**Hand-over after the visit: tracked remote-controlled slope mower, 800 mm cut**

The customer supplies groundcare machines, for sale and hire, to contractors who mow road banks, railway cuttings and dykes. They want the operator off the slope. They expect to take 200 machines a year.

- **Slope:** mow up, down and across banks of up to 45 degrees, and stand still there with the power off. Speed on level ground is at least 2.5 km/h.
- **Cut:** 800 mm wide. Height is set from the handset, from 40 mm or lower to 130 mm or higher.
- **Size:** at every cutting height it must stay within 1,600 mm long and 1,450 mm wide, which is the trailer bed, and 700 mm high, to pass under guard rails.
- **Mass:** 350 kg at most, ready to work. That is the rating of their loading ramps.
- **Duty:** one hour of normal mowing without a stop to refill or recharge. Sites have no mains. The depots have 24 V, 4 A chargers, which must plug straight in.
- **Control:** the customer supplies a 2.4 GHz handset with a screen. The operator stands up to 100 m away and must see what lies ahead.
- **Safety:** the cutter's tips stay below the usual mower limit of 96.5 m/s, and the cutter stops within 5 s. If the signal fails, everything stops and the machine holds its place. A bystander needs a stop control on the machine itself.
- **Knocks:** the middle of the front must take a push of 1,500 N.
- **Surroundings:** wet grass, dust, hidden stones and hose washing. Hire-yard mechanics replace worn cutting edges and take up slack with ordinary hand tools.

Materials, processes and suppliers are open.

**Design reasoning**

**What a 45 degree bank asks**

I budget 260 kg. A tally of the pieces comes nearer 292 kg, so I check the drives at that. The downhill pull is 292 × 9.81 × sin 45 = 2,025 N. Eleven sprocket teeth at 60 mm pitch give a working radius of 105 mm, so each sprocket must hold 2,025 / 2 × 0.105 = 106 N m. On a cross slope the lower track may carry nearly the whole 2.9 kN.

**Where an 800 mm cutter fits**

A deck ahead of the tracks would take about 850 mm of the 1,600 mm allowed. The 750 mm left for tracks is too short a base for a steep climb. I put the deck between the tracks, where both can use the full length. With 150 mm tracks the machine is about 1,290 mm wide. The price is 245 mm on each side that the blades don't reach.

**Petrol for the blades, electricity for the tracks**

An hour at 6 kW from lead batteries needs about 150 kg of them, which takes the machine past 350 kg. A lighter chemistry would still need over 60 hours on a 24 V, 4 A charger. So a 452 cc petrol engine cuts and also drives a 28 V, 70 A alternator. Two 12 V, 20 Ah batteries buffer the track motors.

The engine rides on the deck. On the frame, its blade drive would have to follow 122 mm of lift and 131 mm of fore-and-aft travel. Here only leads cross, in a slack loop.

**One rotor on the crankshaft**

Two smaller rotors would need two spindles and a drive that keeps them apart. One rotor needs only a hub on the crankshaft. At 3,000 rpm its tips would run at 126 m/s, so the governor is set to 2,250 rpm: π × 0.8 × 37.5 = 94 m/s. The rated 26 N m then gives 6.1 kW. A fully loaded alternator takes about 3 kW of that, so thick grass on a climb must be mown slowly.

Two wear-steel blades swing on hardened bushes in a 10 mm S355 bar. Each has two ground edges and can be turned over. A V-belt on 160 and 85 mm pulleys turns the alternator at about 4,370 rpm, reckoned at its pitch line, inside a tunnel that is also the engine's mount.

**Turning the sprockets**

Each side has a 1,200 W, 3,000 rpm brushless motor on a 40:1 worm reducer. The motor gives 1,200 / 314 = 3.8 N m. Times 40, at about 75% efficiency, that is 115 N m rated, with 230 N m at peak. The 106 N m fits, but track friction uses up the margin, so the steepest climb is short-time duty. The spring brake on the motor holds 8 × 40 = 320 N m, before friction in the worm adds to it.

The motors lie pointing rearward. Upright, they would stand about 50 mm above the 557 mm hood.

At peak the track pulls 230 / 0.105 = 2.2 kN. The reducer's hollow shaft ends 96 mm from the track's middle, a long lever for its bearings. A cast iron housing therefore carries a 6006 bearing only 22 mm from that middle. The 42CrMo4 shaft drives the cast steel sprocket through two keys.

**Wheels and track tension**

Four idlers and six rollers of cast iron turn on sealed 6204 bearings, inside folded 4 mm beams. M12 screws push each idler out through a fork, with 40 mm of travel for fitting the track. The screws lie above the beam's top, within reach of a spanner.

**Lifting the deck level**

Four cranks with equal arms form a parallelogram, so the deck stays level. Two actuators turn the front pair, which a tube joins, and thin rods turn the rear pair. On level ground the worst point is the top, where half the deck, about 45 kg, hangs 178 mm behind the pivot: 79 N m. The actuator's lever there is 100 mm, so each pushes about 800 N of its rated 1,500 N. On a bank the arm's full 187 mm can count, for 830 N. The lift uses 109 mm of the 110 mm stroke.

With a level top, the raised deck would pass 4 mm under the gearboxes. Behind the engine its top falls at 9 degrees, which opens the gap to 11 mm.

**Frame, nose and covers**

Two 5 mm S355 side plates carry everything. Tubes, tray and bulkhead tie them together, and tabs in slots locate most of the welded plates.

The bumper is 4 mm S355 with a 20 mm square tube behind it. It spans 860 mm between bolts, so 1,500 N in its middle gives 1,500 × 860 / 4 = 322 N m. On a section modulus of about 1,700 mm³ that is 190 MPa. The side plate's flange behind each pair of bolts sees 750 × 51 / 300 = 130 MPa.

**Processes for 200 a year**

Sheet and plate are laser cut and folded, which needs no tools of our own. Wheels, sprockets and housings are sand cast, then turned where they fit other pieces. Pins, axles and hubs are turned from bar. Only the six front flaps need a rubber mould, because they must hang in a bent shape. Tracks, engine, gearmotors, actuators and electrics are bought, apart from the control board.

**Leads and the way everything stops**

The batteries, fuse box, contactor and drivers sit on the rear tray, with the control board in a sealed box. Leads run along a bridge above the tray's front lip, and those to the actuators run under the rails.

The red knob at the rear breaks both the drive supply and the supply to every relay and brake coil. The track brakes and the flywheel brake are closed by springs and the ignition is earthed, so lost power has the same effect. Lost signal drops the relays of the contactor, the brakes and the ignition.

**Building and servicing it**

The frame is welded and coated, then takes wheels, cranks, track drives and the tray's electrics. The deck is built on a bench with engine, belt, tank and blades, and goes in from below. Tracks, panels, hood and bumper follow. Once the blade holder is off, a hatch under the deck opens on the belt pulley. The rear lid comes off without unplugging anything, and the batteries slide out rearward. One screw and lock nut hold each blade.

**Check against the brief**

- **45 degrees:** missed, for want of grip. Drive torque is met for short climbs, 106 of 230 N m, if the reducer's maker confirms that peak, and the brakes can hold the tracks. The engine's pumped lubrication at that tilt is to be tested. Grip needs a friction value of 1.0 from the track lugs. Rubber on wet grass can't be counted on for that, and the machine could slide down the bank. The tracks must get steel spikes, which the model doesn't have: their shape, length, number and fixing in the lugs have to be worked out with the track's maker. No machine may go out to a steep bank until trials on wet turf show that they hold it at 45 degrees. Spikes will mark paving and may slip on metal ramps, so loading is to be tested too. I estimate that the standing machine rears at about 54 degrees, so the controller limits acceleration to 0.3 m/s². Also to be tested. The spring brakes don't obey that limit, and where the tracks grip well, a sudden stop while backing downhill could pitch it over its rear. Its centre of mass lies about 0.48 m from where the rear idlers press on the ground. At 45 degrees, 9 short of rearing, it must rise 0.48 × (1 - cos 9) = 0.0059 m before the machine goes over. That takes √(2 × 9.81 × 0.0059) = 0.34 m/s square to the line from that contact to the centre of mass, and a sudden stop leaves only cos 54 = 0.59 of the speed in that direction. So it doesn't tip below 0.34 / 0.59 = 0.58 m/s. The controller caps the backing speed at 0.3 m/s, because after a power cut the machine runs on until the brakes close: at up to 9.81 × sin 45 = 6.9 m/s² it gains 0.28 m/s in 0.04 s. That makes 0.58 m/s and leaves no margin, and a raised deck, higher and further back, lowers the limit. A lower cap or quicker brake has to be worked out for the highest cut. The cap and that closing time are to be tested before release. The cap applies on all ground, as nothing on board senses the slope. Across the slope it doesn't tip while standing, as its centre of mass, about 0.28 m up, lies well below half the track spacing, 570 mm.
- **Speed:** met forwards, 75 rpm × 0.66 m = 3.0 km/h against 2.5. Missed backwards, at 1.1 km/h: a slope sensor must lift the cap on level ground, unless the customer exempts backing.
- **Cut:** met, 800 mm wide and 30 to 152 mm high, for 40 to 130.
- **Length:** met, 1,381 mm of 1,600 at the lowest cut, where the deck reaches furthest forward.
- **Width and height:** met, 1,292 mm of 1,450 over the rollers' screw heads, and 619 mm of 700 over the camera.
- **Mass:** met at the 260 kg budget and at the 292 kg tally, under 350. The first machine must be weighed.
- **One hour:** 5 L should last about 1.7 h at full power; to be tested. Both motors at rated load draw 118 A, 48 A more than the alternator gives, so the batteries allow less than 25 minutes of unbroken steep climbing.
- **Charging:** missed until the plug is known. The rating is met, through a 24 V socket fused at 5 A, but the chargers must plug straight in. The customer has to name the depots' plug, and a socket of that pattern then has to be chosen. The model has only a general 22 mm one.
- **Range and view:** a camera with a transmitter stands on the hood; 100 m is to be tested. The view ahead isn't shown: the raised engine tops the lens's centre by 4 mm, so the camera may need a taller foot.
- **Tip speed:** met at the governed 94 m/s, under 96.5. The no-load speed, too, must stay below 2,300 rpm, which is 96.3 m/s; a governor stop for that isn't specified yet and has to be agreed with the engine's maker.
- **Cutter stop in 5 s:** to be tested. The 8 N m brake alone would take slightly longer, so it relies on engine friction and air drag. A stronger one has to be chosen before release.
- **Signal loss and stop control:** provided; to be tested on a slope. On a 45 degree bank, holding its place is missed too, until the tracks grip there. The knob is red and the switch panel under it yellow, as ISO 13850 asks of an emergency stop. In other colours a bystander might not know it for one.
- **1,500 N push:** met on the bumper, at 190 MPa of S355's 355. With the cut below about 60 mm the deck's nose stands ahead of it and takes the first knock: to be tested.
- **Washing:** the control box is IP66 and the deck has a wash nipple; the whole machine is to be tested. So are dust and stones; the swinging blades and rubber flaps are there to meet the stones.
- **Hand tools:** met for blades and tracks. Reaching the alternator's clamp to tighten the belt is to be tested.

design.py (build123d, millimetres) builds the pieces and their assembly, and ends with product, the parts list, where each made piece names the folder of its shop programs. Part 1 of 4:

FILE: design.py
"""Tracked remote-controlled slope mower, 800 mm cut. x across (left is +x), y from front to rear, z up."""
from functools import cache
from math import atan2, cos, degrees, dist, pi, radians, sin, sqrt, tan

from build123d import *


SIDES = (1, -1)  # left, right
UP, DOWN, FORE, AFT = (0, 0, 1), (0, 0, -1), (0, -1, 0), (0, 1, 0)
STANDING, HANGING = (Align.CENTER, Align.CENTER, Align.MIN), (Align.CENTER, Align.CENTER, Align.MAX)

# Sheet and plate. Folded pieces in S355 are of its cold-forming grade S355MC
T_SKIN, T_COVER, T_DECK, T_STRIP, T_FRAME, T_SIDE, T_LINK, T_TONGUE = 1.5, 2, 2.5, 3, 4, 5, 6, 8
CLEAR = {3: 3.4, 4: 4.5, 5: 5.5, 6: 6.6, 8: 9, 10: 11, 12: 13}
HOOD_HOLE, LID_HOLE = 8, 7.5  # for M6, with room for the scatter of the welded frame
CLINCH = {6: (8.7, 11, 4)}  # hole, body, height
LEAD_IN = 0.5
TAB, TAB_PLAY = 24, 0.2  # welded plates are located by tabs in slots

# Rubber track 150 x 60 x 47
TRACK_X, TRACK_W, PITCH, LINKS = 570, 150, 60, 47
BAND_T, LUG_H, GUIDE_H, FIRST_LUG = 14, 21, 29, 15
WHEEL_R, ROLLER_R = 98, 62
BAND_Z = LUG_H + BAND_T
IDLER_Z, ROLLER_Z = BAND_Z + WHEEL_R, BAND_Z + ROLLER_R
WHEELBASE, ROLLER_Y = 1016, (222, 470, 718)
SPROCKET_Y, SPROCKET_Z = 850, 344
TRACK_WHEELS = [(0, IDLER_Z), (SPROCKET_Y, SPROCKET_Z), (WHEELBASE, IDLER_Z)]
CORD_R = WHEEL_R + BAND_T / 2

# Frame
PLATE_X, RAIL_Z, RAIL_W, RAIL_Y = 486, 402, 33, (-86, 760)
INNER_X = PLATE_X - T_SIDE
PLATE_LOW, TOWER_Z, LEDGE_Z, LEDGE_Y, TAIL_Y, TAIL_Z = 168, 505, 482, 1120, 1187, 438
BUMPER_Y, BUMPER_LOW, BUMPER_BOLT_X, BUMPER_BOLT_Z = -121, 320, 430, (384, 335)
BUMPER_HALF, WING_L, WING_SWEEP, CORNER_SCREW = 515, 128, 8, (465, -102)
BUMPER_RIB_L, BUMPER_RIB_Z = 800, 345
BEAM_HALF, BEAM_Z, BEAM_LOW = 64, 194, 82
SPACER_SIZE, SPACER_Y = TRACK_X - BEAM_HALF - PLATE_X, (-25, 1025)
GUSSET_Y, GUSSET_L, GUSSET_TAB_Z = (160, 488, 820), 126, 30
TRAY_Y, TRAY_Z, TRAY_LIP, TRAY_TAB_Y = 975, 267, 30, (1010, 1140)
CROSS_TUBE, TUBE_WALL = 40, 2
CROSS_AT = ((40, 345), (1083, TRAY_Z - CROSS_TUBE / 2))  # the rear one lies under the tray, above the raised deck's tail
FLOOR_Z, LEDGE_UNDER = TRAY_Z + T_DECK, LEDGE_Z - T_SKIN
BULKHEAD_Y, LID_SCREW_Y, LID_SCREW_Z, LID_SPLIT = 1058, 1102, 285, 217
LID_SCREW_X = (-420, -40, 190, 245, 420)  # three for the rear lid, two for the switch panel

# Hood
HOOD_Z, HOOD_HALF, RIDGE_Y, HOOD_END = 557, 431, 792, 1090
SLOPE, SLOPE_L, FACET, FACET_L = 19, 308, 40, 72
CUTOUT_HALF, CUTOUT_FROM = 175, 116
HOOD_UNDER = HOOD_Z - T_SKIN
HOOD_SCREW_X, HOOD_SCREW_Y, FOOT_AT = (-400, 0, 400), 1078, (467, 480)
CAMERA_AT, FOOT_H, FOOT_SCREW, CAMERA_LEAD = (220, 818), 20, 14, 12

# Wheels on two 6204 bearings. The inner rings slide on and are clamped; the turning outer rings are pressed, short of the wheel's shoulders
BORE, BEARING_D, BEARING_W, SEAT_Z, TIGHT, SHOULDER_GAP = 20, 47, 14, 24, 0.02, 0.25
SEAT_R, JOURNAL = (BEARING_D - TIGHT) / 2, (BORE - TIGHT) / 2  # N7 and g6
AXLE_L, AXLE_SHOULDER, SPACER_D, SPACER_FLANGE = 119, 26, 26, (36, 3.5)
BEAM_INSIDE = BEAM_HALF - T_FRAME  # folded up to 0.3 over, never under; the axle screws draw it shut
SPACER_L = BEAM_INSIDE - SEAT_Z - BEARING_W - SPACER_FLANGE[1]
IDLER_W, IDLER_HUB, IDLER_HUB_R = 26, 40, 31
ROLLER_HALF, ROLLER_RECESS, ROLLER_WAIST, WHEEL_BORE = 52, 40, 30, 41

# Track tensioners, measured inward from each idler
SLOT_H, TAKE_UP, STRETCH, SLOT_WASHER_T = 20, 40, 18, 4
FORK_HALF, FORK_TOP, TONGUE_W, TONGUE_AT, LUG_AT, ADJUSTER_Z = 56, (98, 168), 34, 248, 318, 217
TONGUE_LOW, TONGUE_BEND = BEAM_Z - T_FRAME - 0.5 - T_TONGUE, 10
TONGUE_SLOT = (TONGUE_AT - T_TONGUE - TONGUE_BEND - STRETCH, TONGUE_AT + TAKE_UP - 0.8)
ADJUSTER_HEAD, ADJUSTER_L, COLLAR_PLAY = (352, 400), (140, 180), 0.1

# Track drive: size 63 worm reducer, 25 mm bore, DIN 6885 keys 8 x 7, and a 6006 bearing right behind the sprocket
RATIO, CENTRES, REDUCER_FACE, HOLLOW_HALF, SPIGOT_D, REDUCER_PCD, REDUCER_THREAD = 40, 63, 53, 56, 80, 95, 18
FLANGE_R, FLANGE_T, NECK_D, NECK_BORE = 62, 10, 66, 50
REDUCER_X = INNER_X - FLANGE_T - REDUCER_FACE
MOTOR_FACE, MOTOR_SIZE, MOTOR_L, MOTOR_SCREW, BRAKE_L = 95, 110, 130, 45, 40
SHAFT_D, COLLAR_D, HUB_BORE, KEY_W, KEY_H, KEY_SUNK, DRIVE_KEY_L, HUB_KEY_L = 25, 36, 30, 8, 7, 4, 100, 45
SHAFT_BEARING_D, SHAFT_BEARING_W, SHIM_D, SHIM_T = 55, 13, 42, 2.5  # DIN 988 support washer
TEETH, TOOTH_R, SPROCKET_W, HUB_R, HUB_IN, HUB_OUT, WINDOWS, DRAFT = 11, 110, 22, 33, -13, 36, 5, 2
SHAFT_END = REDUCER_X - HOLLOW_HALF - TRACK_X + 2  # along the shaft, from the middle of the track
COLLAR_FROM, COLLAR_TO = REDUCER_X + HOLLOW_HALF - TRACK_X, HUB_IN - SHIM_T - SHAFT_BEARING_W
THREAD_FROM, SHAFT_TIP, DRIVE_KEY_AT, HUB_KEY_AT = HUB_OUT - 2, 67, REDUCER_X - TRACK_X, 10
NECK_L = TRACK_X + HUB_IN - SHIM_T - INNER_X

# Deck lift: places on a crank are (rearward, upward) from its pivot
PIVOT_Y, PIVOT_Z, LIFT_BASE = 124, 349, 400
ARM, LEVER, TIE, TUBE_AT = (131, -134), (-6, 114), (6, 74), (-10, 49)
PIVOTS_Y = (PIVOT_Y, PIVOT_Y + LIFT_BASE)
LIFT_DOWN, LIFT_UP = 30, 27
CRANK_X, LIFT_TUBE_D, EAR_TILT = 442, 22, -12
CRANK_MID, CRANK_OUT = CRANK_X + T_LINK / 2, CRANK_X + T_LINK
PIN_D, BUSH_D, BUSH_L, BUSH_FLANGE, END_PLAY, PIN_HEAD, PIN_AF = 16, 18, 12, 1, 1, 7, 22  # ISO 3547 bush
PIN_BOSS_D, PIN_BOSS_L, PIN_BOSS_SPIGOT, PIN_SEAT = 40, 11, 24, 13
BOSS_D, BOSS_SPIGOT, BOSS_L = 30, 26, INNER_X - PIN_BOSS_L - CRANK_X - BUSH_FLANGE - END_PLAY
FRAME_PIN_L = BOSS_L + 2 * (BUSH_FLANGE + END_PLAY) + PIN_SEAT
DECK_PIN_L, DECK_PIN_THREAD = BUSH_L + 2 * END_PLAY, 18
DECK_LUG_X, DECK_LUG_Y = CRANK_OUT + BUSH_FLANGE + END_PLAY, [y + ARM[0] for y in PIVOTS_Y]
ACTUATOR_X, POST_Y, POST_Z, POST_HALF = 460, 378, 456, 16
EYE_D, EYE_HALF, YOKE_HALF, EYE_PIN_AF, EYE_PIN_HEAD, EYE_PIN_THREAD = 8, 11, 9, 13, 5, 11
ROD_EYE = (PIVOT_Y + LEVER[0], PIVOT_Z + LEVER[1])
ACTUATOR_L = dist((POST_Y, POST_Z), ROD_EYE)
CLEVIS_L, ROD_IN = 36, 10  # DIN 71752 G6 x 24
TIE_ROD_L = LIFT_BASE - 2 * (CLEVIS_L - ROD_IN)

# Deck, measured from the crankshaft at the deck's top
ENGINE_Y, DECK_Z, DECK_HALF, SKIRT_H = 506, 194, 476, 128
SEAM, NOSE_END, LIP_ANGLE, LIP_L = -278, -595, 53, 19
KNEE_Y, DECK_TAIL_L, DECK_FALL, REAR_LIP_L = 185, 340, 9, 28  # behind the knee the top falls away under the gearboxes
DECK_END = KNEE_Y + DECK_TAIL_L * cos(radians(DECK_FALL)) + 2 * T_DECK
RIB_Y, RIB_SIZE, RIB_L = (-134, 134), 30, 940
FLAPS, FLAP_PITCH, FLAP_T, FLAP_FRONT, FLAP_TOP, FLAP_LOW, FLAP_SCREW_Y = 6, 155, 5, -601, -22, -126, -562
ROLL_OUT, ROLL_H, ROLL_R = 9, 19, 6  # the rolled top of a flap
FLAP_X = [(k - (FLAPS - 1) / 2) * FLAP_PITCH for k in range(FLAPS)]
GUARD_LOW, GUARD_SLIT, STRIP_W = -138, 4, 25
GUARD_SCREW_Z = -2 * T_DECK - DECK_TAIL_L * sin(radians(DECK_FALL)) - REAR_LIP_L / 2
HATCH, HATCH_OPENING, HATCH_SCREW = (274, 250), 220, (124, 85)
WASH_AT, STEADY_AT, STEADY_D, STEADY_H, STEADY_SPIGOT = (62, -391), (150, -216), 30, 110, 16
MOUNT_H, MOUNT_HALF, MOUNT_Y, ENGINE_PCD, PILOT_D = 50, 150, (-144, 360), 254, 146  # SAE J609 mounting face
MOUNT_TAB_Y, SCREEN_Y, SCREEN_TAB_X, BELT_GUARD_SCREW = (-70, 100), -116, 125, (120, 348)
ENGINE_BOLTS = [(i * ENGINE_PCD / sqrt(8), j * ENGINE_PCD / sqrt(8)) for i in SIDES for j in SIDES]
TANK_AT, TANK_EAR, TANK_HALF = (317, -56), 145, 85
HOSE_Y, HOSE_Z, HOSE_D, BARB_D, BARB_BORE, BARB_L, PUMP_X = -46, 100, 13, 8, 5, 16, 134

# Blade and alternator drive, heights from the deck's top
CRANK_D, CRANK_KEY, CRANK_SHOULDER, CRANK_TIP = 25.4, 6.35, 44, -30
BELT_Z, BELT_W, BELT_H, GROOVE_ANGLE, SMALL_GROOVE_ANGLE = 30, 13, 8, 38, 34  # A section, grooves to ISO 4183
PULLEY_R, ALT_PULLEY_R, PULLEY_HALF = 80, 42.5, 11
ALT_Y, ALT_EAR, ALT_SHAFT, ALT_KEY, ALT_SWING, ALT_SLOT = 262, 85, 17, 5, 20, (-16, 21)
TAKE_UP_BELT = ALT_EAR * sin(radians(ALT_SWING))  # 29 each way, as the alternator swings on one ear
BLADE_HUB_D, BLADE_HUB_L, BLADE_HUB_BORE, BLADE_HUB_GRIP, BLADE_HUB_SPIGOT = 56, 120, 34, 50, 44
BAR_T, BLADE_PIVOT, CUT_D, BLADE_W, BLADE_T, BEVEL = 10, 250, 800, 60, 5, 30
BLADE_L = round(sqrt((CUT_D / 2) ** 2 - (BLADE_W / 2) ** 2)) - BLADE_PIVOT
BAR_Z, HOLDER_WASHER = BELT_Z - PULLEY_HALF - BLADE_HUB_L - BAR_T, (11.5, 57.15, 6.35)
BLADE_BUSH_D, BLADE_BUSH_L, BLADE_BUSH_T, BLADE_BUSH_FLANGE, BLADE_BUSH_PILOT = 26, 5.6, 3.5, 36, 18
BLADE_WASHER = (13, 35, 5)  # DIN 6340

# Electrics
BATTERY, BATTERY_X, BATTERY_Y, PAD_T, PAD_W, PAD_Y = (77, 181, 167), (-215, -134), 1072, 3, 25, (1005, 1140)
CLAMP_X, CLAMP_Y, BATTERY_TOP = (BATTERY_X[0] - 45, BATTERY_X[1] + 45), 1040, FLOOR_Z + PAD_T + BATTERY[2]
BOX_AT, BOX, BOX_LID_H, BOX_WALL = (22, 1100), (200, 150, 78), 12, 3
BOX_POSTS = [(x, y) for x in (-90, 90) for y in (-65, 65)]
BOX_GLAND_X, BOX_GLAND_Z, GLAND_WAYS, GLAND_PCD, SOCKET_D = (-50, 50), 52, 6, 16.4, 16
BOARD_Y, BOARD, STANDOFF_H = 12, (150, 104), 10
BOARD_POSTS = [(x, y) for x in (-70, 0, 70) for y in (-47, 47)]
BOARD_PLUGS = {  # keyed sockets on the control board
    "contactor": (-60, -36), "right brake": (-47, -34), "left brake": (-47, -44), "engine": (-22, -38), "right actuator": (8, -39), "left actuator": (21, -39),
    "supply": (62, -23.4), "lamp": (66, -8), "stop": (38, 3), "left driver": (-58, 24), "right driver": (-58, 36), "camera": (-36, 36), "receiver": (-18, 25)}
DRIVER_AT, DRIVER, DRIVER_SCREW = (410, 1050), (92, 140, 46), 62
FUSE_BOX_AT, FUSE_BOX, FUSE_BOX_SCREW, STUD_H = (172, 1095), (80, 160, 45), 68, 10
FUSE_STUDS = {"plus": (-20, 55), "minus": (-20, 10), "drives": (20, 35), "engine": (20, -45)}
LOOM_X, LOOM_AT, LOOM_H, GLAND_D, CLIP_Y, LEAD_AT = 255, (-190, 287), 80, 32, (600, 720), (470, 380)
BRIDGE_X, BRIDGE_FOOT, BRIDGE_Z, BRIDGE_LEGS, TIE_X = (-285, 300), FLOOR_Z + T_DECK, (375, 395), (-270, -95), (-245, -130, 110, 165)
CONTACTOR_AT, UNIT_SCREW, FUSE_REACH = (255, 1135), 20, 30
PANEL_X, PANEL_Z, PANEL_D, ANTENNA_X = (270, 310, 350, 390), 385, 22, 330
KNOB_AT, KNOB_Z, KNOB_D, KNOB_H, KNOB_TRAVEL = (460, 1150), 499, 42, 34, 8
BRACKET_Z, BRACKET_BOLTS = 424, ((1133, 459), (1156, 444))
LID_SLOPE = degrees(atan2(LEDGE_Z - TAIL_Z, TAIL_Y - LEDGE_Y))


# ---------------------------------------------------------------- sketches and features that many pieces share
def outline(*corners):
    """A face through corners (x, y), or (x, y, radius) where one is rounded."""
    with BuildSketch() as face:
        Polygon(*[c[:2] for c in corners], align=None)
        for corner in corners:
            if len(corner) > 2:
                fillet(face.vertices().sort_by_distance(corner[:2])[0], corner[2])
    return face.sketch


def mirrored(*half):
    """The corners of an outline that is symmetric about x = 0."""
    return [*half, *[(-c[0], *c[1:]) for c in reversed(half) if c[0]]]


def folded(points, t, r=None):
    """The section of a folded sheet: points trace one face, and the metal lies to their left."""
    r, points = r or t, [Vector(*p) for p in points]
    ways = [(b - a).normalized() for a, b in zip(points, points[1:])]
    near, far = [], []
    for point, a, b in zip(points, [ways[0], *ways], [*ways, ways[-1]]):
        across = point + Vector(0, 0, 1).cross(a + b) * (t / (1 + a.dot(b)))
        turn = a.cross(b).Z
        radii = ((), ()) if abs(turn) < 1e-9 else ((r + t,), (r,)) if turn > 0 else ((r,), (r + t,))
        near.append((point.X, point.Y, *radii[0]))
        far.append((across.X, across.Y, *radii[1]))
    return outline(*near, *reversed(far))


def web(a, ra, b, rb):
    """Two circles and the web between their tangents."""
    way, lean = atan2(b[1] - a[1], b[0] - a[0]), (ra - rb) / dist(a, b)
    turns = [way + s * atan2(sqrt(1 - lean * lean), lean) for s in SIDES]
    rim = lambda c, r, t: (c[0] + r * cos(t), c[1] + r * sin(t))
    with BuildSketch() as face:
        Polygon(rim(a, ra, turns[0]), rim(a, ra, turns[1]), rim(b, rb, turns[1]), rim(b, rb, turns[0]), align=None)
        for centre, r in ((a, ra), (b, rb)):
            with Locations(centre):
                Circle(r)
    return face.sketch


def bend(plane, a, b, t, angle, r=None):
    """Bends the sheet on plane along its edge a to b, and gives the plane of the flange, which lies left of that edge."""
    a, b = plane.from_local_coords(a), plane.from_local_coords(b)
    edge, r = Plane(a, x_dir=b - a, z_dir=plane.z_dir), r or t
    axis = Axis(a + plane.z_dir * (t + r if angle > 0 else -r), edge.x_dir * (1 if angle > 0 else -1))
    revolve(Face(Wire.make_polygon([a, b, b + plane.z_dir * t, a + plane.z_dir * t])), axis, abs(angle))
    turned = lambda v: v.rotate(Axis((0, 0, 0), axis.direction), abs(angle))
    return Plane(axis.position + turned(a - axis.position), x_dir=edge.x_dir, z_dir=turned(plane.z_dir))


def spin(*profile, mode=Mode.ADD):
    """Revolves corners (radius, z) about z."""
    revolve(Plane.XZ * outline(*profile), Axis.Z, mode=mode)


def rod(d, start, way, length, mode=Mode.ADD):
    add(Solid.make_cylinder(d / 2, length, Plane(start, z_dir=way)), mode=mode)


def holes(d, places, depth, plane=Plane.XY):
    """Holes from plane along its normal."""
    add([Solid.make_cylinder(d / 2, depth, plane.shift_origin(plane.from_local_coords(p))) for p in places], mode=Mode.SUBTRACT)


def rims(part, d):
    """The round edges of a diameter."""
    return part.edges().filter_by(GeomType.CIRCLE).filter_by(lambda e: abs(2 * e.radius - d) < 0.01)


def slots(tab, places, depth, plane=Plane.XY):
    """Slots for tabs of a length and a width, from plane along its normal."""
    with BuildSketch(plane) as face, Locations(*places):
        Rectangle(tab[0] + TAB_PLAY, tab[1] + TAB_PLAY)
    extrude(face.sketch, depth, mode=Mode.SUBTRACT)


def block(x, y, z, r=0, along=Axis.Z, mode=Mode.ADD):
    """A block between two values on each axis, with its edges along one axis rounded."""
    solid = Solid.make_box(x[1] - x[0], y[1] - y[0], z[1] - z[0], Plane((x[0], y[0], z[0])))
    add(solid.fillet(r, solid.edges().filter_by(along)) if r else solid, mode=mode)


def both(v):
    return (-v, v)


def ring_of(count, r, start=0):
    return [(r * cos(radians(start + 360 * k / count)), r * sin(radians(start + 360 * k / count))) for k in range(count)]


def other_hand(piece):
    with BuildPart() as p:
        add(piece)
        mirror(about=Plane.YZ, mode=Mode.REPLACE)
    return p.part


def plate(face, t, *drilled):
    """A flat piece on z = 0; drilled: (diameter, places)."""
    with BuildPart() as p:
        extrude(face, t)
        for d, places in drilled:
            holes(d, places, t)
    return p.part


def square_tube(size, length):
    with BuildPart() as p:
        with BuildSketch():
            RectangleRounded(size, size, 1.5 * TUBE_WALL)
            RectangleRounded(size - 2 * TUBE_WALL, size - 2 * TUBE_WALL, 0.5 * TUBE_WALL, mode=Mode.SUBTRACT)
        extrude(amount=length / 2, both=True)
    return p.part


def keyway(w, top, z):
    block((0, top), both(w / 2), z, mode=Mode.SUBTRACT)


# ---------------------------------------------------------------- frame
@cache
def side_plate(bracket):
    """The left side plate, with x = 0 on its outer face."""
    t, wall, over_pad = T_SIDE, Plane.YZ.offset(-T_SIDE), SPROCKET_Z + FLANGE_R + 8
    top, front, ear = RAIL_Z - 2 * t, BUMPER_Y + T_FRAME + 2 * t, (BUMPER_LOW + 2, RAIL_Z - 2 * T_FRAME)
    with BuildPart() as p:
        extrude(wall * outline(
            (front, ear[0]), (-73, ear[0], 4), (-30, PLATE_LOW, 4), (1030, PLATE_LOW, 4), (1030, BEAM_Z, 4), (TAIL_Y, TRAY_Z - 6, 4),
            (TAIL_Y, TAIL_Z + 2, 10), (LEDGE_Y, LEDGE_Z + 2, 20), (BULKHEAD_Y + 4, LEDGE_Z + 2, 4), (BULKHEAD_Y + 4, TOWER_Z, 3), (965, TOWER_Z, 4),
            (950, over_pad, 8), (805, over_pad, 30), (RAIL_Y[1] + 10, top - 8, 4), (RAIL_Y[1], top - 8, 2), (RAIL_Y[1], top), (RAIL_Y[0], top),
            (RAIL_Y[0], top - 8, 2), (RAIL_Y[0] - 6, top - 8, 2), (RAIL_Y[0] - 6, ear[1], 2), (front, ear[1])), t)
        holes(PIN_BOSS_SPIGOT + TAB_PLAY, [(y, PIVOT_Z) for y in PIVOTS_Y], t, wall)
        holes(NECK_D + TAB_PLAY, [(SPROCKET_Y, SPROCKET_Z)], t, wall)
        slots((T_FRAME, TAB), [(y, BEAM_Z + GUSSET_TAB_Z) for y in GUSSET_Y], t, wall)
        slots((TAB, t), [(y, TRAY_Z + t / 2) for y in TRAY_TAB_Y], t, wall)
        holes(CLEAR[8], [(SPROCKET_Y + y, SPROCKET_Z + z) for y, z in ring_of(4, REDUCER_PCD / 2)], t, wall)
        if bracket:
            holes(CLEAR[6], BRACKET_BOLTS, t, wall)
        rail, length = bend(wall, (RAIL_Y[0], top), (RAIL_Y[1], top), t, -90), RAIL_Y[1] - RAIL_Y[0]
        edge, notch = RAIL_W - 2 * t, PLATE_X - 2 * t - ACTUATOR_X - T_LINK / 2
        a, b = (POST_Y - RAIL_Y[0] + y for y in both(POST_HALF + 0.3))
        extrude(rail * outline((0, 0), (length, 0), (length, edge, 3), (b, edge), (b, notch), (a, notch), (a, edge), (0, edge, 3)), t)
        holes(CLINCH[6][0], [(FOOT_AT[1] - RAIL_Y[0], PLATE_X - 2 * t - FOOT_AT[0])], t, rail)
        flange, reach = bend(wall, (front, ear[0]), (front, ear[1]), t, -90), PLATE_X - 2 * t - BUMPER_BOLT_X
        extrude(flange * outline((0, 0), (ear[1] - ear[0], 0), (ear[1] - ear[0], reach + 18, 5), (0, reach + 18, 5)), t)
        holes(CLEAR[10], [(z - ear[0], reach) for z in BUMPER_BOLT_Z], t, flange)
    return p.part


def make_left_side_plate():
    return side_plate(True)


def make_right_side_plate():
    return other_hand(side_plate(False))


def make_track_beam():
    """A channel, open below, with z = 0 on its top and y = 0 at the front idler."""
    low, axle, top = BEAM_LOW - BEAM_Z, IDLER_Z - BEAM_Z, (-40, WHEELBASE + 4)
    with BuildPart() as p:
        extrude(Plane.XZ.offset(100) * folded([(BEAM_HALF, low), (BEAM_HALF, 0), (-BEAM_HALF, 0), (-BEAM_HALF, low)], T_FRAME), -1200)
        extrude(Plane.YZ * outline(
            (top[0], 5), (top[0], -10), (-78, -10, 36), (-78, axle - 4, 10), (top[0], low, 5), (top[1], low, 20), (1046, low + 12, 30),
            (1066, axle - 7, 40), (1066, -10, 42), (top[1], -10), (top[1], 5)), BEAM_HALF + 1, both=True, mode=Mode.INTERSECT)
        with BuildSketch(Plane.YZ):
            for a, b in ((-44, TAKE_UP + 2), (WHEELBASE - 80, WHEELBASE + 12)):
                with Locations(((a + b) / 2, axle)):
                    SlotCenterToCenter(b - a, SLOT_H)
            with Locations(*[(y, ROLLER_Z - BEAM_Z) for y in ROLLER_Y]):
                Circle(6.25)
        extrude(amount=BEAM_HALF, both=True, mode=Mode.SUBTRACT)
        with BuildSketch():
            with Locations((0, 0), (0, WHEELBASE)):
                RectangleRounded(76, 250, 8)
            with Locations((0, sum(TONGUE_SLOT) / 2), (0, WHEELBASE - sum(TONGUE_SLOT) / 2)):
                Rectangle(TONGUE_W + 1, TONGUE_SLOT[1] - TONGUE_SLOT[0])
        extrude(amount=-T_FRAME, mode=Mode.SUBTRACT)
        slots((TAB, T_FRAME), [(0, y) for y in GUSSET_Y], -T_FRAME)
        slots((TAB, T_TONGUE), [(0, LUG_AT + T_TONGUE / 2), (0, WHEELBASE - LUG_AT - T_TONGUE / 2)], -T_FRAME)
    return p.part


def make_beam_spacer():
    return square_tube(SPACER_SIZE, SPACER_Y[1] - SPACER_Y[0])


def make_cross_tube():
    return square_tube(CROSS_TUBE, 2 * INNER_X)


def gusset(height, waist):
    with BuildPart() as p:
        with BuildSketch():
            with BuildLine():
                Polyline((6, height), (0, height), (0, 0), (GUSSET_L, 0), (GUSSET_L, 5))
                ThreePointArc((GUSSET_L, 5), waist, (6, height))
            make_face()
        extrude(amount=T_FRAME)
        block((-T_SIDE, 0), (GUSSET_TAB_Z - TAB / 2, GUSSET_TAB_Z + TAB / 2), (0, T_FRAME))
        block((TRACK_X - PLATE_X - TAB / 2, TRACK_X - PLATE_X + TAB / 2), (-T_FRAME, 0), (0, T_FRAME))
    return p.part


def make_gusset():
    return gusset(125, (48, 45))


def make_low_gusset():
    return gusset(62, (56, 26))


def make_adjuster_lug():
    high = ADJUSTER_Z - BEAM_Z
    return plate(outline(*mirrored((TAB / 2, -T_FRAME), (TAB / 2, 0), (TONGUE_W / 2 + 3, 0), (TONGUE_W / 2, high + 17, 12))), T_TONGUE, (12.5, [(0, high)]))


def make_actuator_post():
    """y = 0 on the rail. It stands in a notch, and its long foot is welded under the rail."""
    high, foot = POST_Z - RAIL_Z, [(45, -14, 5), (45, -T_SIDE), (POST_HALF, -T_SIDE)]
    return plate(outline(*mirrored(*foot, (POST_HALF, 0), (11, high + 9, 9))), T_LINK, (EYE_D + 0.2, [(0, high)]))


PIN_BOSS_OUTSIDE = [(PIN_BOSS_SPIGOT / 2 - 0.5, T_SIDE), (PIN_BOSS_SPIGOT / 2, T_SIDE - 0.5), (PIN_BOSS_SPIGOT / 2, 0), (PIN_BOSS_D / 2, 0), (PIN_BOSS_D / 2, -PIN_BOSS_L)]
PIN_BOSS_BORE = [(PIN_D / 2 + 0.5, -PIN_BOSS_L), (PIN_D / 2, 0.5 - PIN_BOSS_L), (PIN_D / 2, PIN_SEAT - PIN_BOSS_L), (CLEAR[10] / 2, PIN_SEAT - PIN_BOSS_L)]


def make_pin_boss():
    """Its bore takes the bending of a frame pin, and the screw only keeps the pin in; z = 0 on the side plate's inner face."""
    with BuildPart() as p:
        spin((CLEAR[10] / 2, T_SIDE), *PIN_BOSS_OUTSIDE, *PIN_BOSS_BORE)
    return p.part


def make_tray():
    """Its rear lip is open behind the batteries, so that they slide out."""
    t, deep = T_DECK, TAIL_Y - T_SKIN - TRAY_Y
    with BuildPart() as p:
        extrude(Plane.YZ * folded([(0, TRAY_LIP), (0, 0), (deep, 0), (deep, TRAY_LIP)], t), INNER_X, both=True)
        block(CLAMP_X, (deep - 3 * t, deep), (0, TRAY_LIP), mode=Mode.SUBTRACT)
        for y in TRAY_TAB_Y:
            block(both(PLATE_X), (y - TRAY_Y - TAB / 2, y - TRAY_Y + TAB / 2), (0, t))
        holes(CLINCH[6][0], [(x, CLAMP_Y - TRAY_Y) for x in CLAMP_X], t)
        holes(CLEAR[5], [(x, y - TRAY_Y) for x, y in TRAY_SCREWS], t)
        holes(CLINCH[6][0], [(x, LID_SCREW_Z - TRAY_Z) for x in LID_SCREW_X], t, Plane.XZ.offset(-deep))
    return p.part


TRAY_UNITS = [(CONTACTOR_AT, UNIT_SCREW), (FUSE_BOX_AT, FUSE_BOX_SCREW), *[((x, DRIVER_AT[1]), DRIVER_SCREW) for x in both(DRIVER_AT[0])]]
TRAY_SCREWS = [(BOX_AT[0] + x, BOX_AT[1] + y) for x, y in BOX_POSTS] + [(x, y + v) for (x, y), reach in TRAY_UNITS for v in both(reach)]


def make_bulkhead():
    """Carries the rear of the hood and the front of the rear lid; z = 0 under the lid."""
    t, high, wall = T_COVER, HOOD_UNDER - LEDGE_UNDER, Plane.XZ.offset(-T_COVER)
    top_half, low, top = HOOD_HALF - 4, t, high - 2 * t
    with BuildPart() as p:
        extrude(wall * outline(*mirrored((INNER_X, low), (INNER_X, TOWER_Z - LEDGE_UNDER), (top_half, top - 3), (top_half, top))), t)
        upper, reach = bend(wall, (-top_half, top), (top_half, top), t, -90), HOOD_END - BULKHEAD_Y - 2 * t
        extrude(upper * outline((0, 0), (2 * top_half, 0), (2 * top_half, reach, 3), (0, reach, 3)), t)
        holes(CLINCH[6][0], [(top_half + x, HOOD_SCREW_Y - BULKHEAD_Y - 2 * t) for x in HOOD_SCREW_X], t, upper)
        lower, reach = bend(wall, (INNER_X, low), (-INNER_X, low), t, -90), LID_SCREW_Y - BULKHEAD_Y - 2 * t
        extrude(lower * outline((0, 0), (2 * INNER_X, 0), (2 * INNER_X, reach + 12), (0, reach + 12)), t)
        holes(CLINCH[6][0], [(INNER_X - x, reach) for x in LID_SCREW_X], t, lower)
    return p.part


def make_bumper():
    """y = 0 on its face, z = 0 at its lower edge."""
    t, high, face = T_FRAME, RAIL_Z - BUMPER_LOW - 2 * T_FRAME, Plane.XZ.offset(-T_FRAME)
    half, root = BUMPER_HALF - 20, high - 3
    with BuildPart() as p:
        extrude(face * outline(*mirrored((BUMPER_HALF, 0), (BUMPER_HALF, root), (half, root), (half, high))), t)
        holes(CLEAR[10], [(s * BUMPER_BOLT_X, z - BUMPER_LOW) for s in SIDES for z in BUMPER_BOLT_Z], t, face)
        top = bend(face, (-half, high), (half, high), t, -90)
        extrude(top * outline((0, 0), (2 * half, 0), (2 * half, 22, 3), (0, 22, 3)), t)
        holes(6, [(half + x, CORNER_SCREW[1] - BUMPER_Y - 2 * t) for x in both(CORNER_SCREW[0])], t, top)
        wing = bend(face, (-BUMPER_HALF, 0), (-BUMPER_HALF, root), t, -WING_SWEEP)
        extrude(wing * outline((0, 0), (root, 0), (root - 4, WING_L, 3), (14, WING_L, 3)), t)
        wing = bend(face, (BUMPER_HALF, root), (BUMPER_HALF, 0), t, -WING_SWEEP)
        extrude(wing * outline((0, 0), (root, 0), (root - 14, WING_L, 3), (4, WING_L, 3)), t)
    return p.part


def make_bumper_rib():
    return square_tube(SPACER_SIZE, BUMPER_RIB_L)


# ---------------------------------------------------------------- covers
def make_hood():
    """y = 0 at the ridge, z = 0 under its top."""
    t, half, deep = T_SKIN, HOOD_HALF, HOOD_END - RIDGE_Y
    mitre, gap, peak, rake = FACET_L * sin(radians(FACET)) * tan(radians(SLOPE / 2)), 2, 12, 36
    with BuildPart() as p:
        extrude(outline(*mirrored((half - gap, 0), (half - gap, gap), (half, gap), (half, deep))), t)
        holes(HOOD_HOLE, [(x, HOOD_SCREW_Y - RIDGE_Y) for x in HOOD_SCREW_X], t)
        holes(CLEAR[4], [(CAMERA_AT[0] + x, CAMERA_AT[1] - RIDGE_Y) for x in both(FOOT_SCREW)], t)
        holes(10, [(CAMERA_AT[0], CAMERA_AT[1] - RIDGE_Y + CAMERA_LEAD)], t)
        slope = bend(Plane.XY, (half - gap, 0), (gap - half, 0), t, -SLOPE)
        slope = slope.shift_origin(slope.from_local_coords((half - gap, 0)))
        extrude(slope * outline(*mirrored(
            (half - gap, 0), (half - gap, gap), (half, gap), (half, SLOPE_L), (CUTOUT_HALF, SLOPE_L, 6), (CUTOUT_HALF, CUTOUT_FROM, 3))), t)
        for sheet, length, lead in ((Plane.XY, deep, -rake), (slope, SLOPE_L, peak)):
            corners = [(0, 0), (length - gap, 0), (length - gap + lead, FACET_L, 2), (mitre - gap, FACET_L), (0, 20)]
            facet = bend(sheet, (-half, gap), (-half, length), t, -FACET)
            extrude(facet * outline(*corners), t)
            facet = bend(sheet, (half, length), (half, gap), t, -FACET)
            extrude(facet * outline(*[(length - gap - c[0], *c[1:]) for c in corners]), t)
    return p.part


def under_facet(x, y):
    """The height of the hood's underside on the front facet."""
    drop = (x - HOOD_HALF - T_SKIN * tan(radians(FACET / 2))) * tan(radians(FACET))
    return HOOD_UNDER - (RIDGE_Y - T_SKIN * tan(radians(SLOPE / 2)) - y) * tan(radians(SLOPE)) - drop / cos(radians(SLOPE))


@cache
def make_left_hood_foot():
    """The origin is on the rail, at the screw. It leans forward, so that its edge lies flat under the facet."""
    t, half, reach = T_DECK, 11, 46
    with BuildPart() as p:
        extrude(outline(*mirrored((half, -12, 5), (half, reach))), t)
        holes(HOOD_HOLE, [(0, 0)], t)
        upright = bend(Plane.XY, (-half, reach), (half, reach), t, 90 + SLOPE)
        roots = [upright.from_local_coords((u, 0)) + Vector(*FOOT_AT, RAIL_Z) for u in (0, 2 * half)]
        rise = [(under_facet(root.X, root.Y) - root.Z) * cos(radians(SLOPE)) for root in roots]
        extrude(upright * outline((0, 0), (2 * half, 0), (2 * half, rise[1]), (0, rise[0])), t)
    return p.part


def make_right_hood_foot():
    return other_hand(make_left_hood_foot())


def lid_slope(x, y):
    """The plane on the rear lid's slope at a place in plan, in the lid's coordinates."""
    return Plane((x, y - TAIL_Y, -(y - LEDGE_Y) * tan(radians(LID_SLOPE))), x_dir=(1, 0, 0), z_dir=(0, sin(radians(LID_SLOPE)), cos(radians(LID_SLOPE))))


def rear_cover(a, b):
    """A cover of the tail between two values of x; y = 0 on its rear face, z = 0 on its ledge."""
    t, screws = T_SKIN, [x for x in LID_SCREW_X if a < x < b]
    extrude(Plane.YZ.offset(a) * folded([(0, TRAY_Z + 4 - LEDGE_Z), (0, TAIL_Z - LEDGE_Z), (LEDGE_Y - TAIL_Y, 0), (HOOD_END + 2 - TAIL_Y, 0)], t), b - a, dir=(1, 0, 0))
    holes(LID_HOLE, [(x, LID_SCREW_Y - TAIL_Y) for x in screws], t, Plane.XY.offset(-t))
    holes(LID_HOLE, [(x, LID_SCREW_Z - LEDGE_Z) for x in screws], t, Plane.XZ)


def make_rear_lid():
    """Opens on the battery poles, the fuses and the control box. It carries no lead, and comes off past the stop knob."""
    with BuildPart() as p:
        rear_cover(1 - INNER_X, LID_SPLIT - 1)
        with BuildSketch(Plane.XZ):
            with Locations((-DRIVER_AT[0] + 30, PANEL_Z - LEDGE_Z)), GridLocations(18, 0, 8, 1):
                SlotOverall(60, 6, rotation=90)
        extrude(amount=T_SKIN, mode=Mode.SUBTRACT)
    return p.part


def make_switch_panel():
    """Stays on in service, with the knob and all that is wired."""
    t = T_SKIN
    with BuildPart() as p:
        rear_cover(LID_SPLIT + 1, INNER_X - 1)
        holes(PANEL_D + 0.3, [(x, PANEL_Z - LEDGE_Z) for x in PANEL_X], t, Plane.XZ)
        holes(18, [(0, 0)], t, lid_slope(*KNOB_AT).offset(-t))
        holes(PANEL_D + 0.3, [(0, 0)], t, lid_slope(ANTENNA_X, KNOB_AT[1]).offset(-t))
    return p.part


def make_switch_bracket():
    """The origin is under its shelf, at the switch."""
    t, edge, half = T_STRIP, INNER_X - KNOB_AT[0] - 2 * T_STRIP, 29
    with BuildPart() as p:
        extrude(outline((-20, -half, 4), (edge, -half), (edge, half), (-20, half, 4)), t)
        holes(12, [(0, 0)], t)
        holes(CLEAR[5], [(0, y) for y in both(UNIT_SCREW)], t)
        upright = bend(Plane.XY, (edge, half), (edge, -half), t, 90)
        extrude(upright * outline((0, 0), (2 * half, 0), (2 * half, 41, 3), (2 * half - 12, 41, 3), (0, 10)), t)
        holes(CLINCH[6][0], [(KNOB_AT[1] + half - y, z - BRACKET_Z - 2 * t) for y, z in BRACKET_BOLTS], t, upright)
    return p.part


KNOB = [(0, 0), (6, 0), (7.5, KNOB_H - 12), (10, KNOB_H - 8), (KNOB_D / 2 - 2, KNOB_H - 7), (KNOB_D / 2, KNOB_H - 5), (KNOB_D / 2, KNOB_H - 2),
    (KNOB_D / 2 - 2, KNOB_H), (0, KNOB_H)]
KNOB_THREAD, KNOB_HOLE = 14, 18


def make_stop_knob():
    with BuildPart() as p:
        spin(*KNOB)
        holes(6, [(0, 0)], KNOB_THREAD)
        holes(5, [(0, 0)], KNOB_HOLE)
    return p.part


def make_camera_foot():
    with BuildPart() as p:
        with BuildSketch():
            RectangleRounded(48, 44, 9)
        extrude(amount=FOOT_H, taper=10)
        fillet(p.edges().group_by(Axis.Z)[-1], 4)
        holes(7, [(0, 0)], 12, Plane.XY.offset(FOOT_H - 12))
        holes(3.3, [(x, 0) for x in both(FOOT_SCREW)], 15)
        rod(9.5, (0, CAMERA_LEAD, 0), DOWN, 4)  # lines the hole in the hood
        holes(6, [(0, CAMERA_LEAD)], FOOT_H + 4, Plane.XY.offset(-4))
    return p.part


# ---------------------------------------------------------------- running gear
def wheel_bore(half):
    """Two seats for 6204 bearings, from one face to the other. The axle alone spaces the bearings, so its screws never load the balls."""
    seat = [(BEARING_D / 2 + 0.5, half), (SEAT_R, half - 1), (SEAT_R, SEAT_Z - SHOULDER_GAP), (WHEEL_BORE / 2, SEAT_Z - SHOULDER_GAP)]
    return seat + [(r, -z) for r, z in reversed(seat)]


def symmetric(*half):
    """A turned profile from its lower half, up to the same upper half."""
    return [*half, *[(c[0], -c[1], *c[2:]) for c in reversed(half) if c[1]]]


IDLER_FACE = [(IDLER_HUB_R - 1.5, -IDLER_HUB), (IDLER_HUB_R, -3, 6), (WHEEL_R - 17, -3, 4), (WHEEL_R - 16, -9), (WHEEL_R - 10.5, -9), (WHEEL_R - 10, -IDLER_W / 2)]


def make_idler():
    with BuildPart() as p:
        spin(*symmetric(*IDLER_FACE, (WHEEL_R - 1.5, -IDLER_W / 2), (WHEEL_R, 1.5 - IDLER_W / 2)), *wheel_bore(IDLER_HUB))
    return p.part


ROLLER_DISH = [(49, -ROLLER_RECESS), (50, 4 - ROLLER_HALF), (54, 4 - ROLLER_HALF), (54.5, -ROLLER_HALF)]
ROLLER_CHEEK = [(ROLLER_R, -35), (ROLLER_WAIST, -28.5, 4)]


def make_roller():
    with BuildPart() as p:
        spin(*symmetric(*ROLLER_DISH, (ROLLER_R - 1.5, -ROLLER_HALF), (ROLLER_R, 1.5 - ROLLER_HALF), *ROLLER_CHEEK), *wheel_bore(ROLLER_RECESS))
    return p.part


AXLE_THREAD, AXLE_HOLE = 26, 32
AXLE_END = [(BORE / 2 - 0.5, -AXLE_L / 2), (JOURNAL, 1 - AXLE_L / 2), (JOURNAL, -SEAT_Z), (AXLE_SHOULDER / 2, -SEAT_Z)]


def make_axle():
    with BuildPart() as p:
        spin(*symmetric((0, -AXLE_L / 2), *AXLE_END))
        for s in SIDES:
            rod(12, (0, 0, s * AXLE_L / 2), (0, 0, -s), AXLE_THREAD, Mode.SUBTRACT)
            rod(10.2, (0, 0, s * AXLE_L / 2), (0, 0, -s), AXLE_HOLE, Mode.SUBTRACT)
    return p.part


def flanged(bore, flange, thick, spigot, long):
    """The profile of a sleeve with its flange below z = 0 and its spigot above."""
    return [(bore / 2, -thick), (flange / 2, -thick), (flange / 2, 0), (spigot / 2, 0), (spigot / 2, long - 0.5), (spigot / 2 - 0.5, long), (bore / 2, long)]


AXLE_SPACER = flanged(BORE + 0.5, *SPACER_FLANGE, SPACER_D, SPACER_L)


def make_axle_spacer():
    """Its flange bridges the beam's slot."""
    with BuildPart() as p:
        spin(*AXLE_SPACER)
    return p.part


SLOT_WASHER = flanged(CLEAR[12], 30, SLOT_WASHER_T, SLOT_H - 0.4, 3.5)


def make_slot_washer():
    """Its spigot, above z = 0, runs in the beam's slot."""
    with BuildPart() as p:
        spin(*SLOT_WASHER)
    return p.part


def make_fork():
    """Hooks over the axle's spacers. The origin is on the idler's axis; +y points inward along the beam."""
    top, hook, low, (front, rear) = TONGUE_LOW - IDLER_Z, -26, -15, FORK_TOP
    cheek = outline((hook, low, 3), (24, low, 10), (128, 29, 20), (rear, 29, 3), (rear, top + 1), (front, top + 1), (front, top - 11, 2), (hook, 24, 15))
    with BuildPart() as p:
        extrude(Plane.XZ.offset(-hook) * folded([(FORK_HALF, low), (FORK_HALF, top), (-FORK_HALF, top), (-FORK_HALF, low)], T_FRAME), hook - rear)
        extrude(Plane.YZ * cheek, 60, both=True, mode=Mode.INTERSECT)
        with BuildSketch(Plane.YZ), Locations((0, -10)):
            SlotCenterToCenter(20, SPACER_D + 0.4, rotation=90)
        extrude(amount=60, both=True, mode=Mode.SUBTRACT)
    return p.part


def make_fork_tongue():
    """The origin is the fork's."""
    low, screw = TONGUE_LOW - IDLER_Z, ADJUSTER_Z - IDLER_Z
    with BuildPart() as p:
        extrude(Plane.YZ * folded([(FORK_TOP[0] + 8, low), (TONGUE_AT, low), (TONGUE_AT, screw + 17)], T_TONGUE, TONGUE_BEND), TONGUE_W / 2, both=True)
        fillet(p.edges().filter_by(Axis.Y).group_by(Axis.Z)[-1], 10)
        holes(CLEAR[12], [(0, screw)], T_TONGUE, Plane.XZ.offset(-TONGUE_AT))
    return p.part


@cache
def sprocket_casting():
    """The wheel as cast, without its machining stock; it parts at its inner face."""
    back, face, lean = -SPROCKET_W / 2, SPROCKET_W / 2, tan(radians(DRAFT))
    tooth = outline((90, -16), (TOOTH_R, -10.5, 3), (TOOTH_R, 10.5, 3), (90, 16))
    window = outline((40, -15, 6), (72, -40, 8), (85, 0, 70), (72, 40, 8), (40, 15, 6))
    with BuildPart() as p:
        spin((0, HUB_IN), (HUB_R - 4, HUB_IN), (HUB_R, back, 6), (WHEEL_R, back), (WHEEL_R - SPROCKET_W * lean, face), (HUB_R + 0.5, face, 3),
             (HUB_R - 0.5, HUB_OUT), (0, HUB_OUT))
        for k in range(TEETH):
            extrude(Pos(0, 0, back) * Rot(0, 0, 360 * k / TEETH) * tooth, SPROCKET_W, taper=DRAFT)
        for k in range(WINDOWS):
            extrude(Plane.XY.offset(face).rotated((180, 0, 0)).location * Rot(0, 0, 360 * k / WINDOWS + 20) * window, SPROCKET_W, taper=DRAFT, mode=Mode.SUBTRACT)
    return p.part


WHEEL_KEYWAY, HUB_KEYWAY = (d / 2 + KEY_H - KEY_SUNK + 0.3 for d in (SHAFT_D, HUB_BORE))


def make_sprocket():
    with BuildPart() as p:
        add(sprocket_casting())
        spin((0, HUB_IN), (HUB_BORE / 2 + 1, HUB_IN), (HUB_BORE / 2, HUB_IN + 1), (HUB_BORE / 2, HUB_OUT), (0, HUB_OUT), mode=Mode.SUBTRACT)
        block(both(HUB_KEYWAY), both(KEY_W / 2), (HUB_IN, HUB_OUT), mode=Mode.SUBTRACT)
    return p.part


JOURNAL_R, HUB_SEAT_R, RING_SEAT_R = SHAFT_D / 2 - 0.005, HUB_BORE / 2 - 0.005, HUB_BORE / 2 + 0.005  # h6, h6 and k5
SHAFT_THREAD, SHAFT_HOLE, THREAD_RELIEF = 22, 28, 4
SHAFT_INNER = [(JOURNAL_R - 1, SHAFT_END), (JOURNAL_R, SHAFT_END + 1), (JOURNAL_R, COLLAR_FROM, 1), (COLLAR_D / 2, COLLAR_FROM)]
SHAFT_OUTER = [(COLLAR_D / 2, COLLAR_TO), (RING_SEAT_R, COLLAR_TO), (RING_SEAT_R, HUB_IN - SHIM_T - 0.5), (HUB_SEAT_R, HUB_IN - SHIM_T), (HUB_SEAT_R, THREAD_FROM - 1),
               (HUB_SEAT_R - 1, THREAD_FROM), (8, THREAD_FROM), (8, SHAFT_TIP - 1.5), (6.5, SHAFT_TIP)]
KEY_SEATS = [(0, SHAFT_D, DRIVE_KEY_AT, DRIVE_KEY_L), (0, HUB_BORE, HUB_KEY_AT, HUB_KEY_L), (180, HUB_BORE, HUB_KEY_AT, HUB_KEY_L)]  # turn, diameter, place, length


def key_seat(turn, d, z):
    return Rot(0, 0, turn) * Pos(d / 2 - KEY_SUNK, 0, z)


def make_drive_shaft():
    """z = 0 in the middle of the track. One long key drives it, and two drive the sprocket."""
    with BuildPart() as p:
        spin((0, SHAFT_END), *SHAFT_INNER, *SHAFT_OUTER, (0, SHAFT_TIP))
        spin((6.5, THREAD_FROM), (9, THREAD_FROM), (9, THREAD_FROM + THREAD_RELIEF), (6.5, THREAD_FROM + THREAD_RELIEF), mode=Mode.SUBTRACT)
        holes(10, [(0, 0)], SHAFT_THREAD, Plane.XY.offset(SHAFT_END))
        holes(8.5, [(0, 0)], SHAFT_HOLE, Plane.XY.offset(SHAFT_END))
        for *seat, long in KEY_SEATS:
            add(key_seat(*seat) * key(KEY_W, KEY_H, long), mode=Mode.SUBTRACT)
    return p.part

NECK = [(NECK_D / 2 - 1, NECK_L), (NECK_D / 2, NECK_L - 1), (NECK_D / 2, 0), (FLANGE_R, 0), (FLANGE_R, -FLANGE_T)]
RING_BORE_R, RING_BORE_L = SHAFT_BEARING_D / 2 + 0.01, SHAFT_BEARING_W + 2  # G7: the outer ring floats
NECK_SEAT = [(RING_BORE_R + 0.5, NECK_L), (RING_BORE_R, NECK_L - 1), (RING_BORE_R, NECK_L - RING_BORE_L), (NECK_BORE / 2, NECK_L - RING_BORE_L)]
FLANGE_RECESS = [(SPIGOT_D / 2 + 0.55, -FLANGE_T), (SPIGOT_D / 2 + 0.05, 0.5 - FLANGE_T), (SPIGOT_D / 2 + 0.05, 3.5 - FLANGE_T), (NECK_BORE / 2, 3.5 - FLANGE_T)]


def make_bearing_housing():
    """Centres on the reducer's spigot, and carries the track's pull into the side plate; z = 0 on that plate's inner face."""
    with BuildPart() as p:
        spin(*NECK, *FLANGE_RECESS, *reversed(NECK_SEAT))
        holes(CLEAR[8], ring_of(4, REDUCER_PCD / 2), FLANGE_T, Plane.XY.offset(-FLANGE_T))
    return p.part


def make_hub_washer():
    return plate(Circle(31), T_FRAME, (16.5, [(0, 0)]))


def make_shaft_end_washer():
    return plate(Circle(19), T_LINK, (CLEAR[10], [(0, 0)]))


# ---------------------------------------------------------------- deck lift
def crank(front):
    """A bell crank; its arm carries the deck."""
    with BuildPart() as p:
        extrude(web((0, 0), 24, ARM, 18), T_LINK)
        extrude(web((0, 0), 24, TIE, 10), T_LINK)
        if front:
            extrude(web((0, 0), 24, TUBE_AT, 18), T_LINK)
            extrude(web(TUBE_AT, 18, LEVER, 13), T_LINK)
            holes(LIFT_TUBE_D + 0.3, [TUBE_AT], T_LINK)
            holes(EYE_D + 0.3, [LEVER], T_LINK)
        holes(BOSS_SPIGOT + 0.2, [(0, 0)], T_LINK)
        holes(BUSH_D, [ARM], T_LINK)
        chamfer(rims(p, BUSH_D), LEAD_IN)
        holes(6.2, [TIE], T_LINK)
    return p.part


def make_front_crank():
    return crank(True)


def make_rear_crank():
    return crank(False)


BOSS = [(BOSS_SPIGOT / 2 - 0.5, 0), (BOSS_SPIGOT / 2, 0.5), (BOSS_SPIGOT / 2, T_LINK), (BOSS_D / 2, T_LINK), (BOSS_D / 2, BOSS_L)]


def make_crank_boss():
    with BuildPart() as p:
        spin((BUSH_D / 2, 0.5), (BUSH_D / 2 + 0.5, 0), *BOSS, (BUSH_D / 2 + 0.5, BOSS_L), (BUSH_D / 2, BOSS_L - 0.5))
    return p.part


def make_lift_tube():
    with BuildPart() as p:
        Cylinder(LIFT_TUBE_D / 2, 2 * CRANK_OUT)
        Hole(LIFT_TUBE_D / 2 - TUBE_WALL)
    return p.part


EAR_X = ACTUATOR_X + EYE_HALF + 0.5 + T_FRAME


def make_lever_ear():
    """Forms a clevis with the lever; the origin is on the pin, at the lever's outer face."""
    wide = EAR_X - CRANK_OUT
    with BuildPart() as p:
        extrude(Plane.XZ * folded([(0, -19), (wide, -19), (wide, 12)], T_FRAME), 13, both=True)
        fillet(p.edges().filter_by(Axis.X).group_by(Axis.Z)[-1], 10)
        holes(EYE_D + 0.4, [(0, 0)], T_FRAME, Plane.YZ.offset(wide - T_FRAME))
    return p.part


PIN_R = PIN_D / 2 - 0.04


def pin_head(flats):
    with BuildSketch() as face:
        RegularPolygon(flats / 2, 6, major_radius=False)
    return face.sketch


FRAME_PIN = [(PIN_R, 0), (PIN_R, FRAME_PIN_L - 0.5), (PIN_R - 0.5, FRAME_PIN_L)]
FRAME_PIN_THREAD, FRAME_PIN_HOLE = 20, 26


def make_frame_pin():
    """z = 0 under its head."""
    with BuildPart() as p:
        extrude(pin_head(PIN_AF), -PIN_HEAD)
        spin((0, 0), *FRAME_PIN, (0, FRAME_PIN_L))
        rod(10, (0, 0, FRAME_PIN_L), DOWN, FRAME_PIN_THREAD, Mode.SUBTRACT)
        rod(8.5, (0, 0, FRAME_PIN_L), DOWN, FRAME_PIN_HOLE, Mode.SUBTRACT)
    return p.part


# Shoulder screws: flats and height of the head, radius and length of the journal, size and length of the thread
DECK_PIN = (PIN_AF, PIN_HEAD, PIN_R, DECK_PIN_L, 10, DECK_PIN_THREAD)
POST_PIN, LEVER_PIN = ((EYE_PIN_AF, EYE_PIN_HEAD, EYE_D / 2 - 0.04, grip + 1, 6, EYE_PIN_THREAD) for grip in (2 * YOKE_HALF, EAR_X - CRANK_X))
RELIEF = {6: (2.25, 2), 10: (3.9, 3)}  # radius and width of the groove behind a thread


def shoulder_profile(r, journal, d, thread):
    tip = journal + thread
    return [(r, 0), (r, journal - 0.2), (r - 0.2, journal), (d / 2, journal), (d / 2, tip - 0.1 * d), (0.4 * d, tip)]


def shoulder_screw(flats, head, r, journal, d, thread):
    """z = 0 under its head."""
    floor, wide = RELIEF[d]
    with BuildPart() as p:
        extrude(pin_head(flats), -head)
        spin((0, 0), *shoulder_profile(r, journal, d, thread), (0, journal + thread))
        spin((floor, journal), (r, journal), (r, journal + wide), (floor, journal + wide), mode=Mode.SUBTRACT)
    return p.part


def make_deck_pin():
    return shoulder_screw(*DECK_PIN)


def make_post_pin():
    return shoulder_screw(*POST_PIN)


def make_lever_pin():
    return shoulder_screw(*LEVER_PIN)


TIE_ROD_THREAD = 25


def make_tie_rod():
    with BuildPart() as p:
        Cylinder(3, TIE_ROD_L, align=STANDING)
    return p.part


# ---------------------------------------------------------------- deck
def deck_top(front, rear, fall=0):
    """The top of the deck between two values of y, with skirts that end level when it falls rearward; gives the plane of the top's underside."""
    t, half, sheet, long, lean = T_DECK, DECK_HALF - 2 * T_DECK, Plane.XY.offset(-T_DECK), rear - front, radians(fall)
    fore, aft = SKIRT_H - 2 * t, SKIRT_H - 2 * t - long * sin(lean)
    corners = [(0, 0), (long, 0), (long + aft * sin(lean), aft * cos(lean), 3), (fore * sin(lean), fore * cos(lean), 3)]
    extrude(sheet * outline(*mirrored((half, front), (half, rear))), t)
    skirt = bend(sheet, (-half, front), (-half, rear), t, -90)
    extrude(skirt * outline(*corners), t)
    skirt = bend(sheet, (half, rear), (half, front), t, -90)
    extrude(skirt * outline(*[(long - c[0], *c[1:]) for c in corners]), t)
    return sheet


def tail_z(y):
    """The height of the deck's top behind the knee."""
    return 2 * T_DECK * (1 / cos(radians(DECK_FALL)) - 1) - (y - KNEE_Y) * tan(radians(DECK_FALL))


def make_deck_shell():
    t = T_DECK
    with BuildPart() as p:
        sheet = deck_top(SEAM, KNEE_Y)
        block(both(HATCH_OPENING / 2), both(HATCH_OPENING / 2), (-t, 0), 25, mode=Mode.SUBTRACT)
        holes(CLINCH[6][0], TANK_BOLTS + HATCH_BOLTS, t, sheet)
        holes(STEADY_SPIGOT + TAB_PLAY, [STEADY_AT], t, sheet)
        slots((T_LINK, TAB), [(x, y - ENGINE_Y) for x in both(DECK_LUG_X + T_LINK / 2) for y in DECK_LUG_Y], t, sheet)
        slots((T_FRAME, TAB), [(x, y) for x in both(MOUNT_HALF - T_FRAME / 2) for y in MOUNT_TAB_Y], t, sheet)
        slots((TAB, t), [(x, SCREEN_Y + t / 2) for x in both(SCREEN_TAB_X)], t, sheet)
    return p.part


def make_deck_tail():
    """y = 0 at the knee. Its short lip stands 123 mm behind the blade tips and 25 above them; below it the deck is open, and discharges between its skirts."""
    t, half = T_DECK, DECK_HALF - 3 * T_DECK
    with BuildPart() as p:
        sheet = deck_top(0, DECK_TAIL_L - t, DECK_FALL)
        block(both(half), (DECK_TAIL_L - t, DECK_TAIL_L), (-t, 0))
        lip = bend(sheet, (-half, DECK_TAIL_L), (half, DECK_TAIL_L), t, DECK_FALL - 90)
        extrude(lip * outline((0, 0), (2 * half, 0), (2 * half, REAR_LIP_L, 3), (0, REAR_LIP_L, 3)), t)
        holes(CLINCH[6][0], [(half + x, REAR_LIP_L / 2) for x in FLAP_X], t, lip)
    return p.part


def make_belt_hatch():
    """Closes the opening through which the belt, the engine's pulley and its bolts are reached."""
    return plate(RectangleRounded(*HATCH, 15), T_DECK, (BLADE_HUB_D + 8, [(0, 0)]), (CLEAR[6], HATCH_BOLTS))


HATCH_BOLTS = [(x, y) for x in both(HATCH_SCREW[0]) for y in both(HATCH_SCREW[1])]
TANK_BOLTS = [(TANK_AT[0] + x, TANK_AT[1] + y) for x in both(50) for y in both(TANK_EAR)]


def make_deck_nose():
    t, half = T_DECK, DECK_HALF - 3 * T_DECK
    with BuildPart() as p:
        sheet = deck_top(NOSE_END + t, SEAM)
        block(both(half), (NOSE_END, NOSE_END + t), (-t, 0))
        lip = bend(sheet, (half, NOSE_END), (-half, NOSE_END), t, -LIP_ANGLE)
        extrude(lip * outline((0, 0), (2 * half, 0), (2 * half, LIP_L, 2), (0, LIP_L, 2)), t)
        holes(10.5, [WASH_AT], t, sheet)
    return p.part


def make_deck_rib():
    with BuildPart() as p:
        extrude(outline((0, 0), (RIB_SIZE, 0), (RIB_SIZE, 3), (3, 3), (3, RIB_SIZE), (0, RIB_SIZE)), RIB_L / 2, both=True)
    return p.part


def make_deck_lug():
    """Its tab fixes the lugs' spacing to that of the frame's pivots, within 0.2."""
    high = PIVOT_Z + ARM[1] - DECK_Z
    return plate(outline(*mirrored((TAB / 2, -T_DECK), (TAB / 2, 0), (30, 0), (15, high + 16, 14))), T_LINK, (10.2, [(0, high)]))
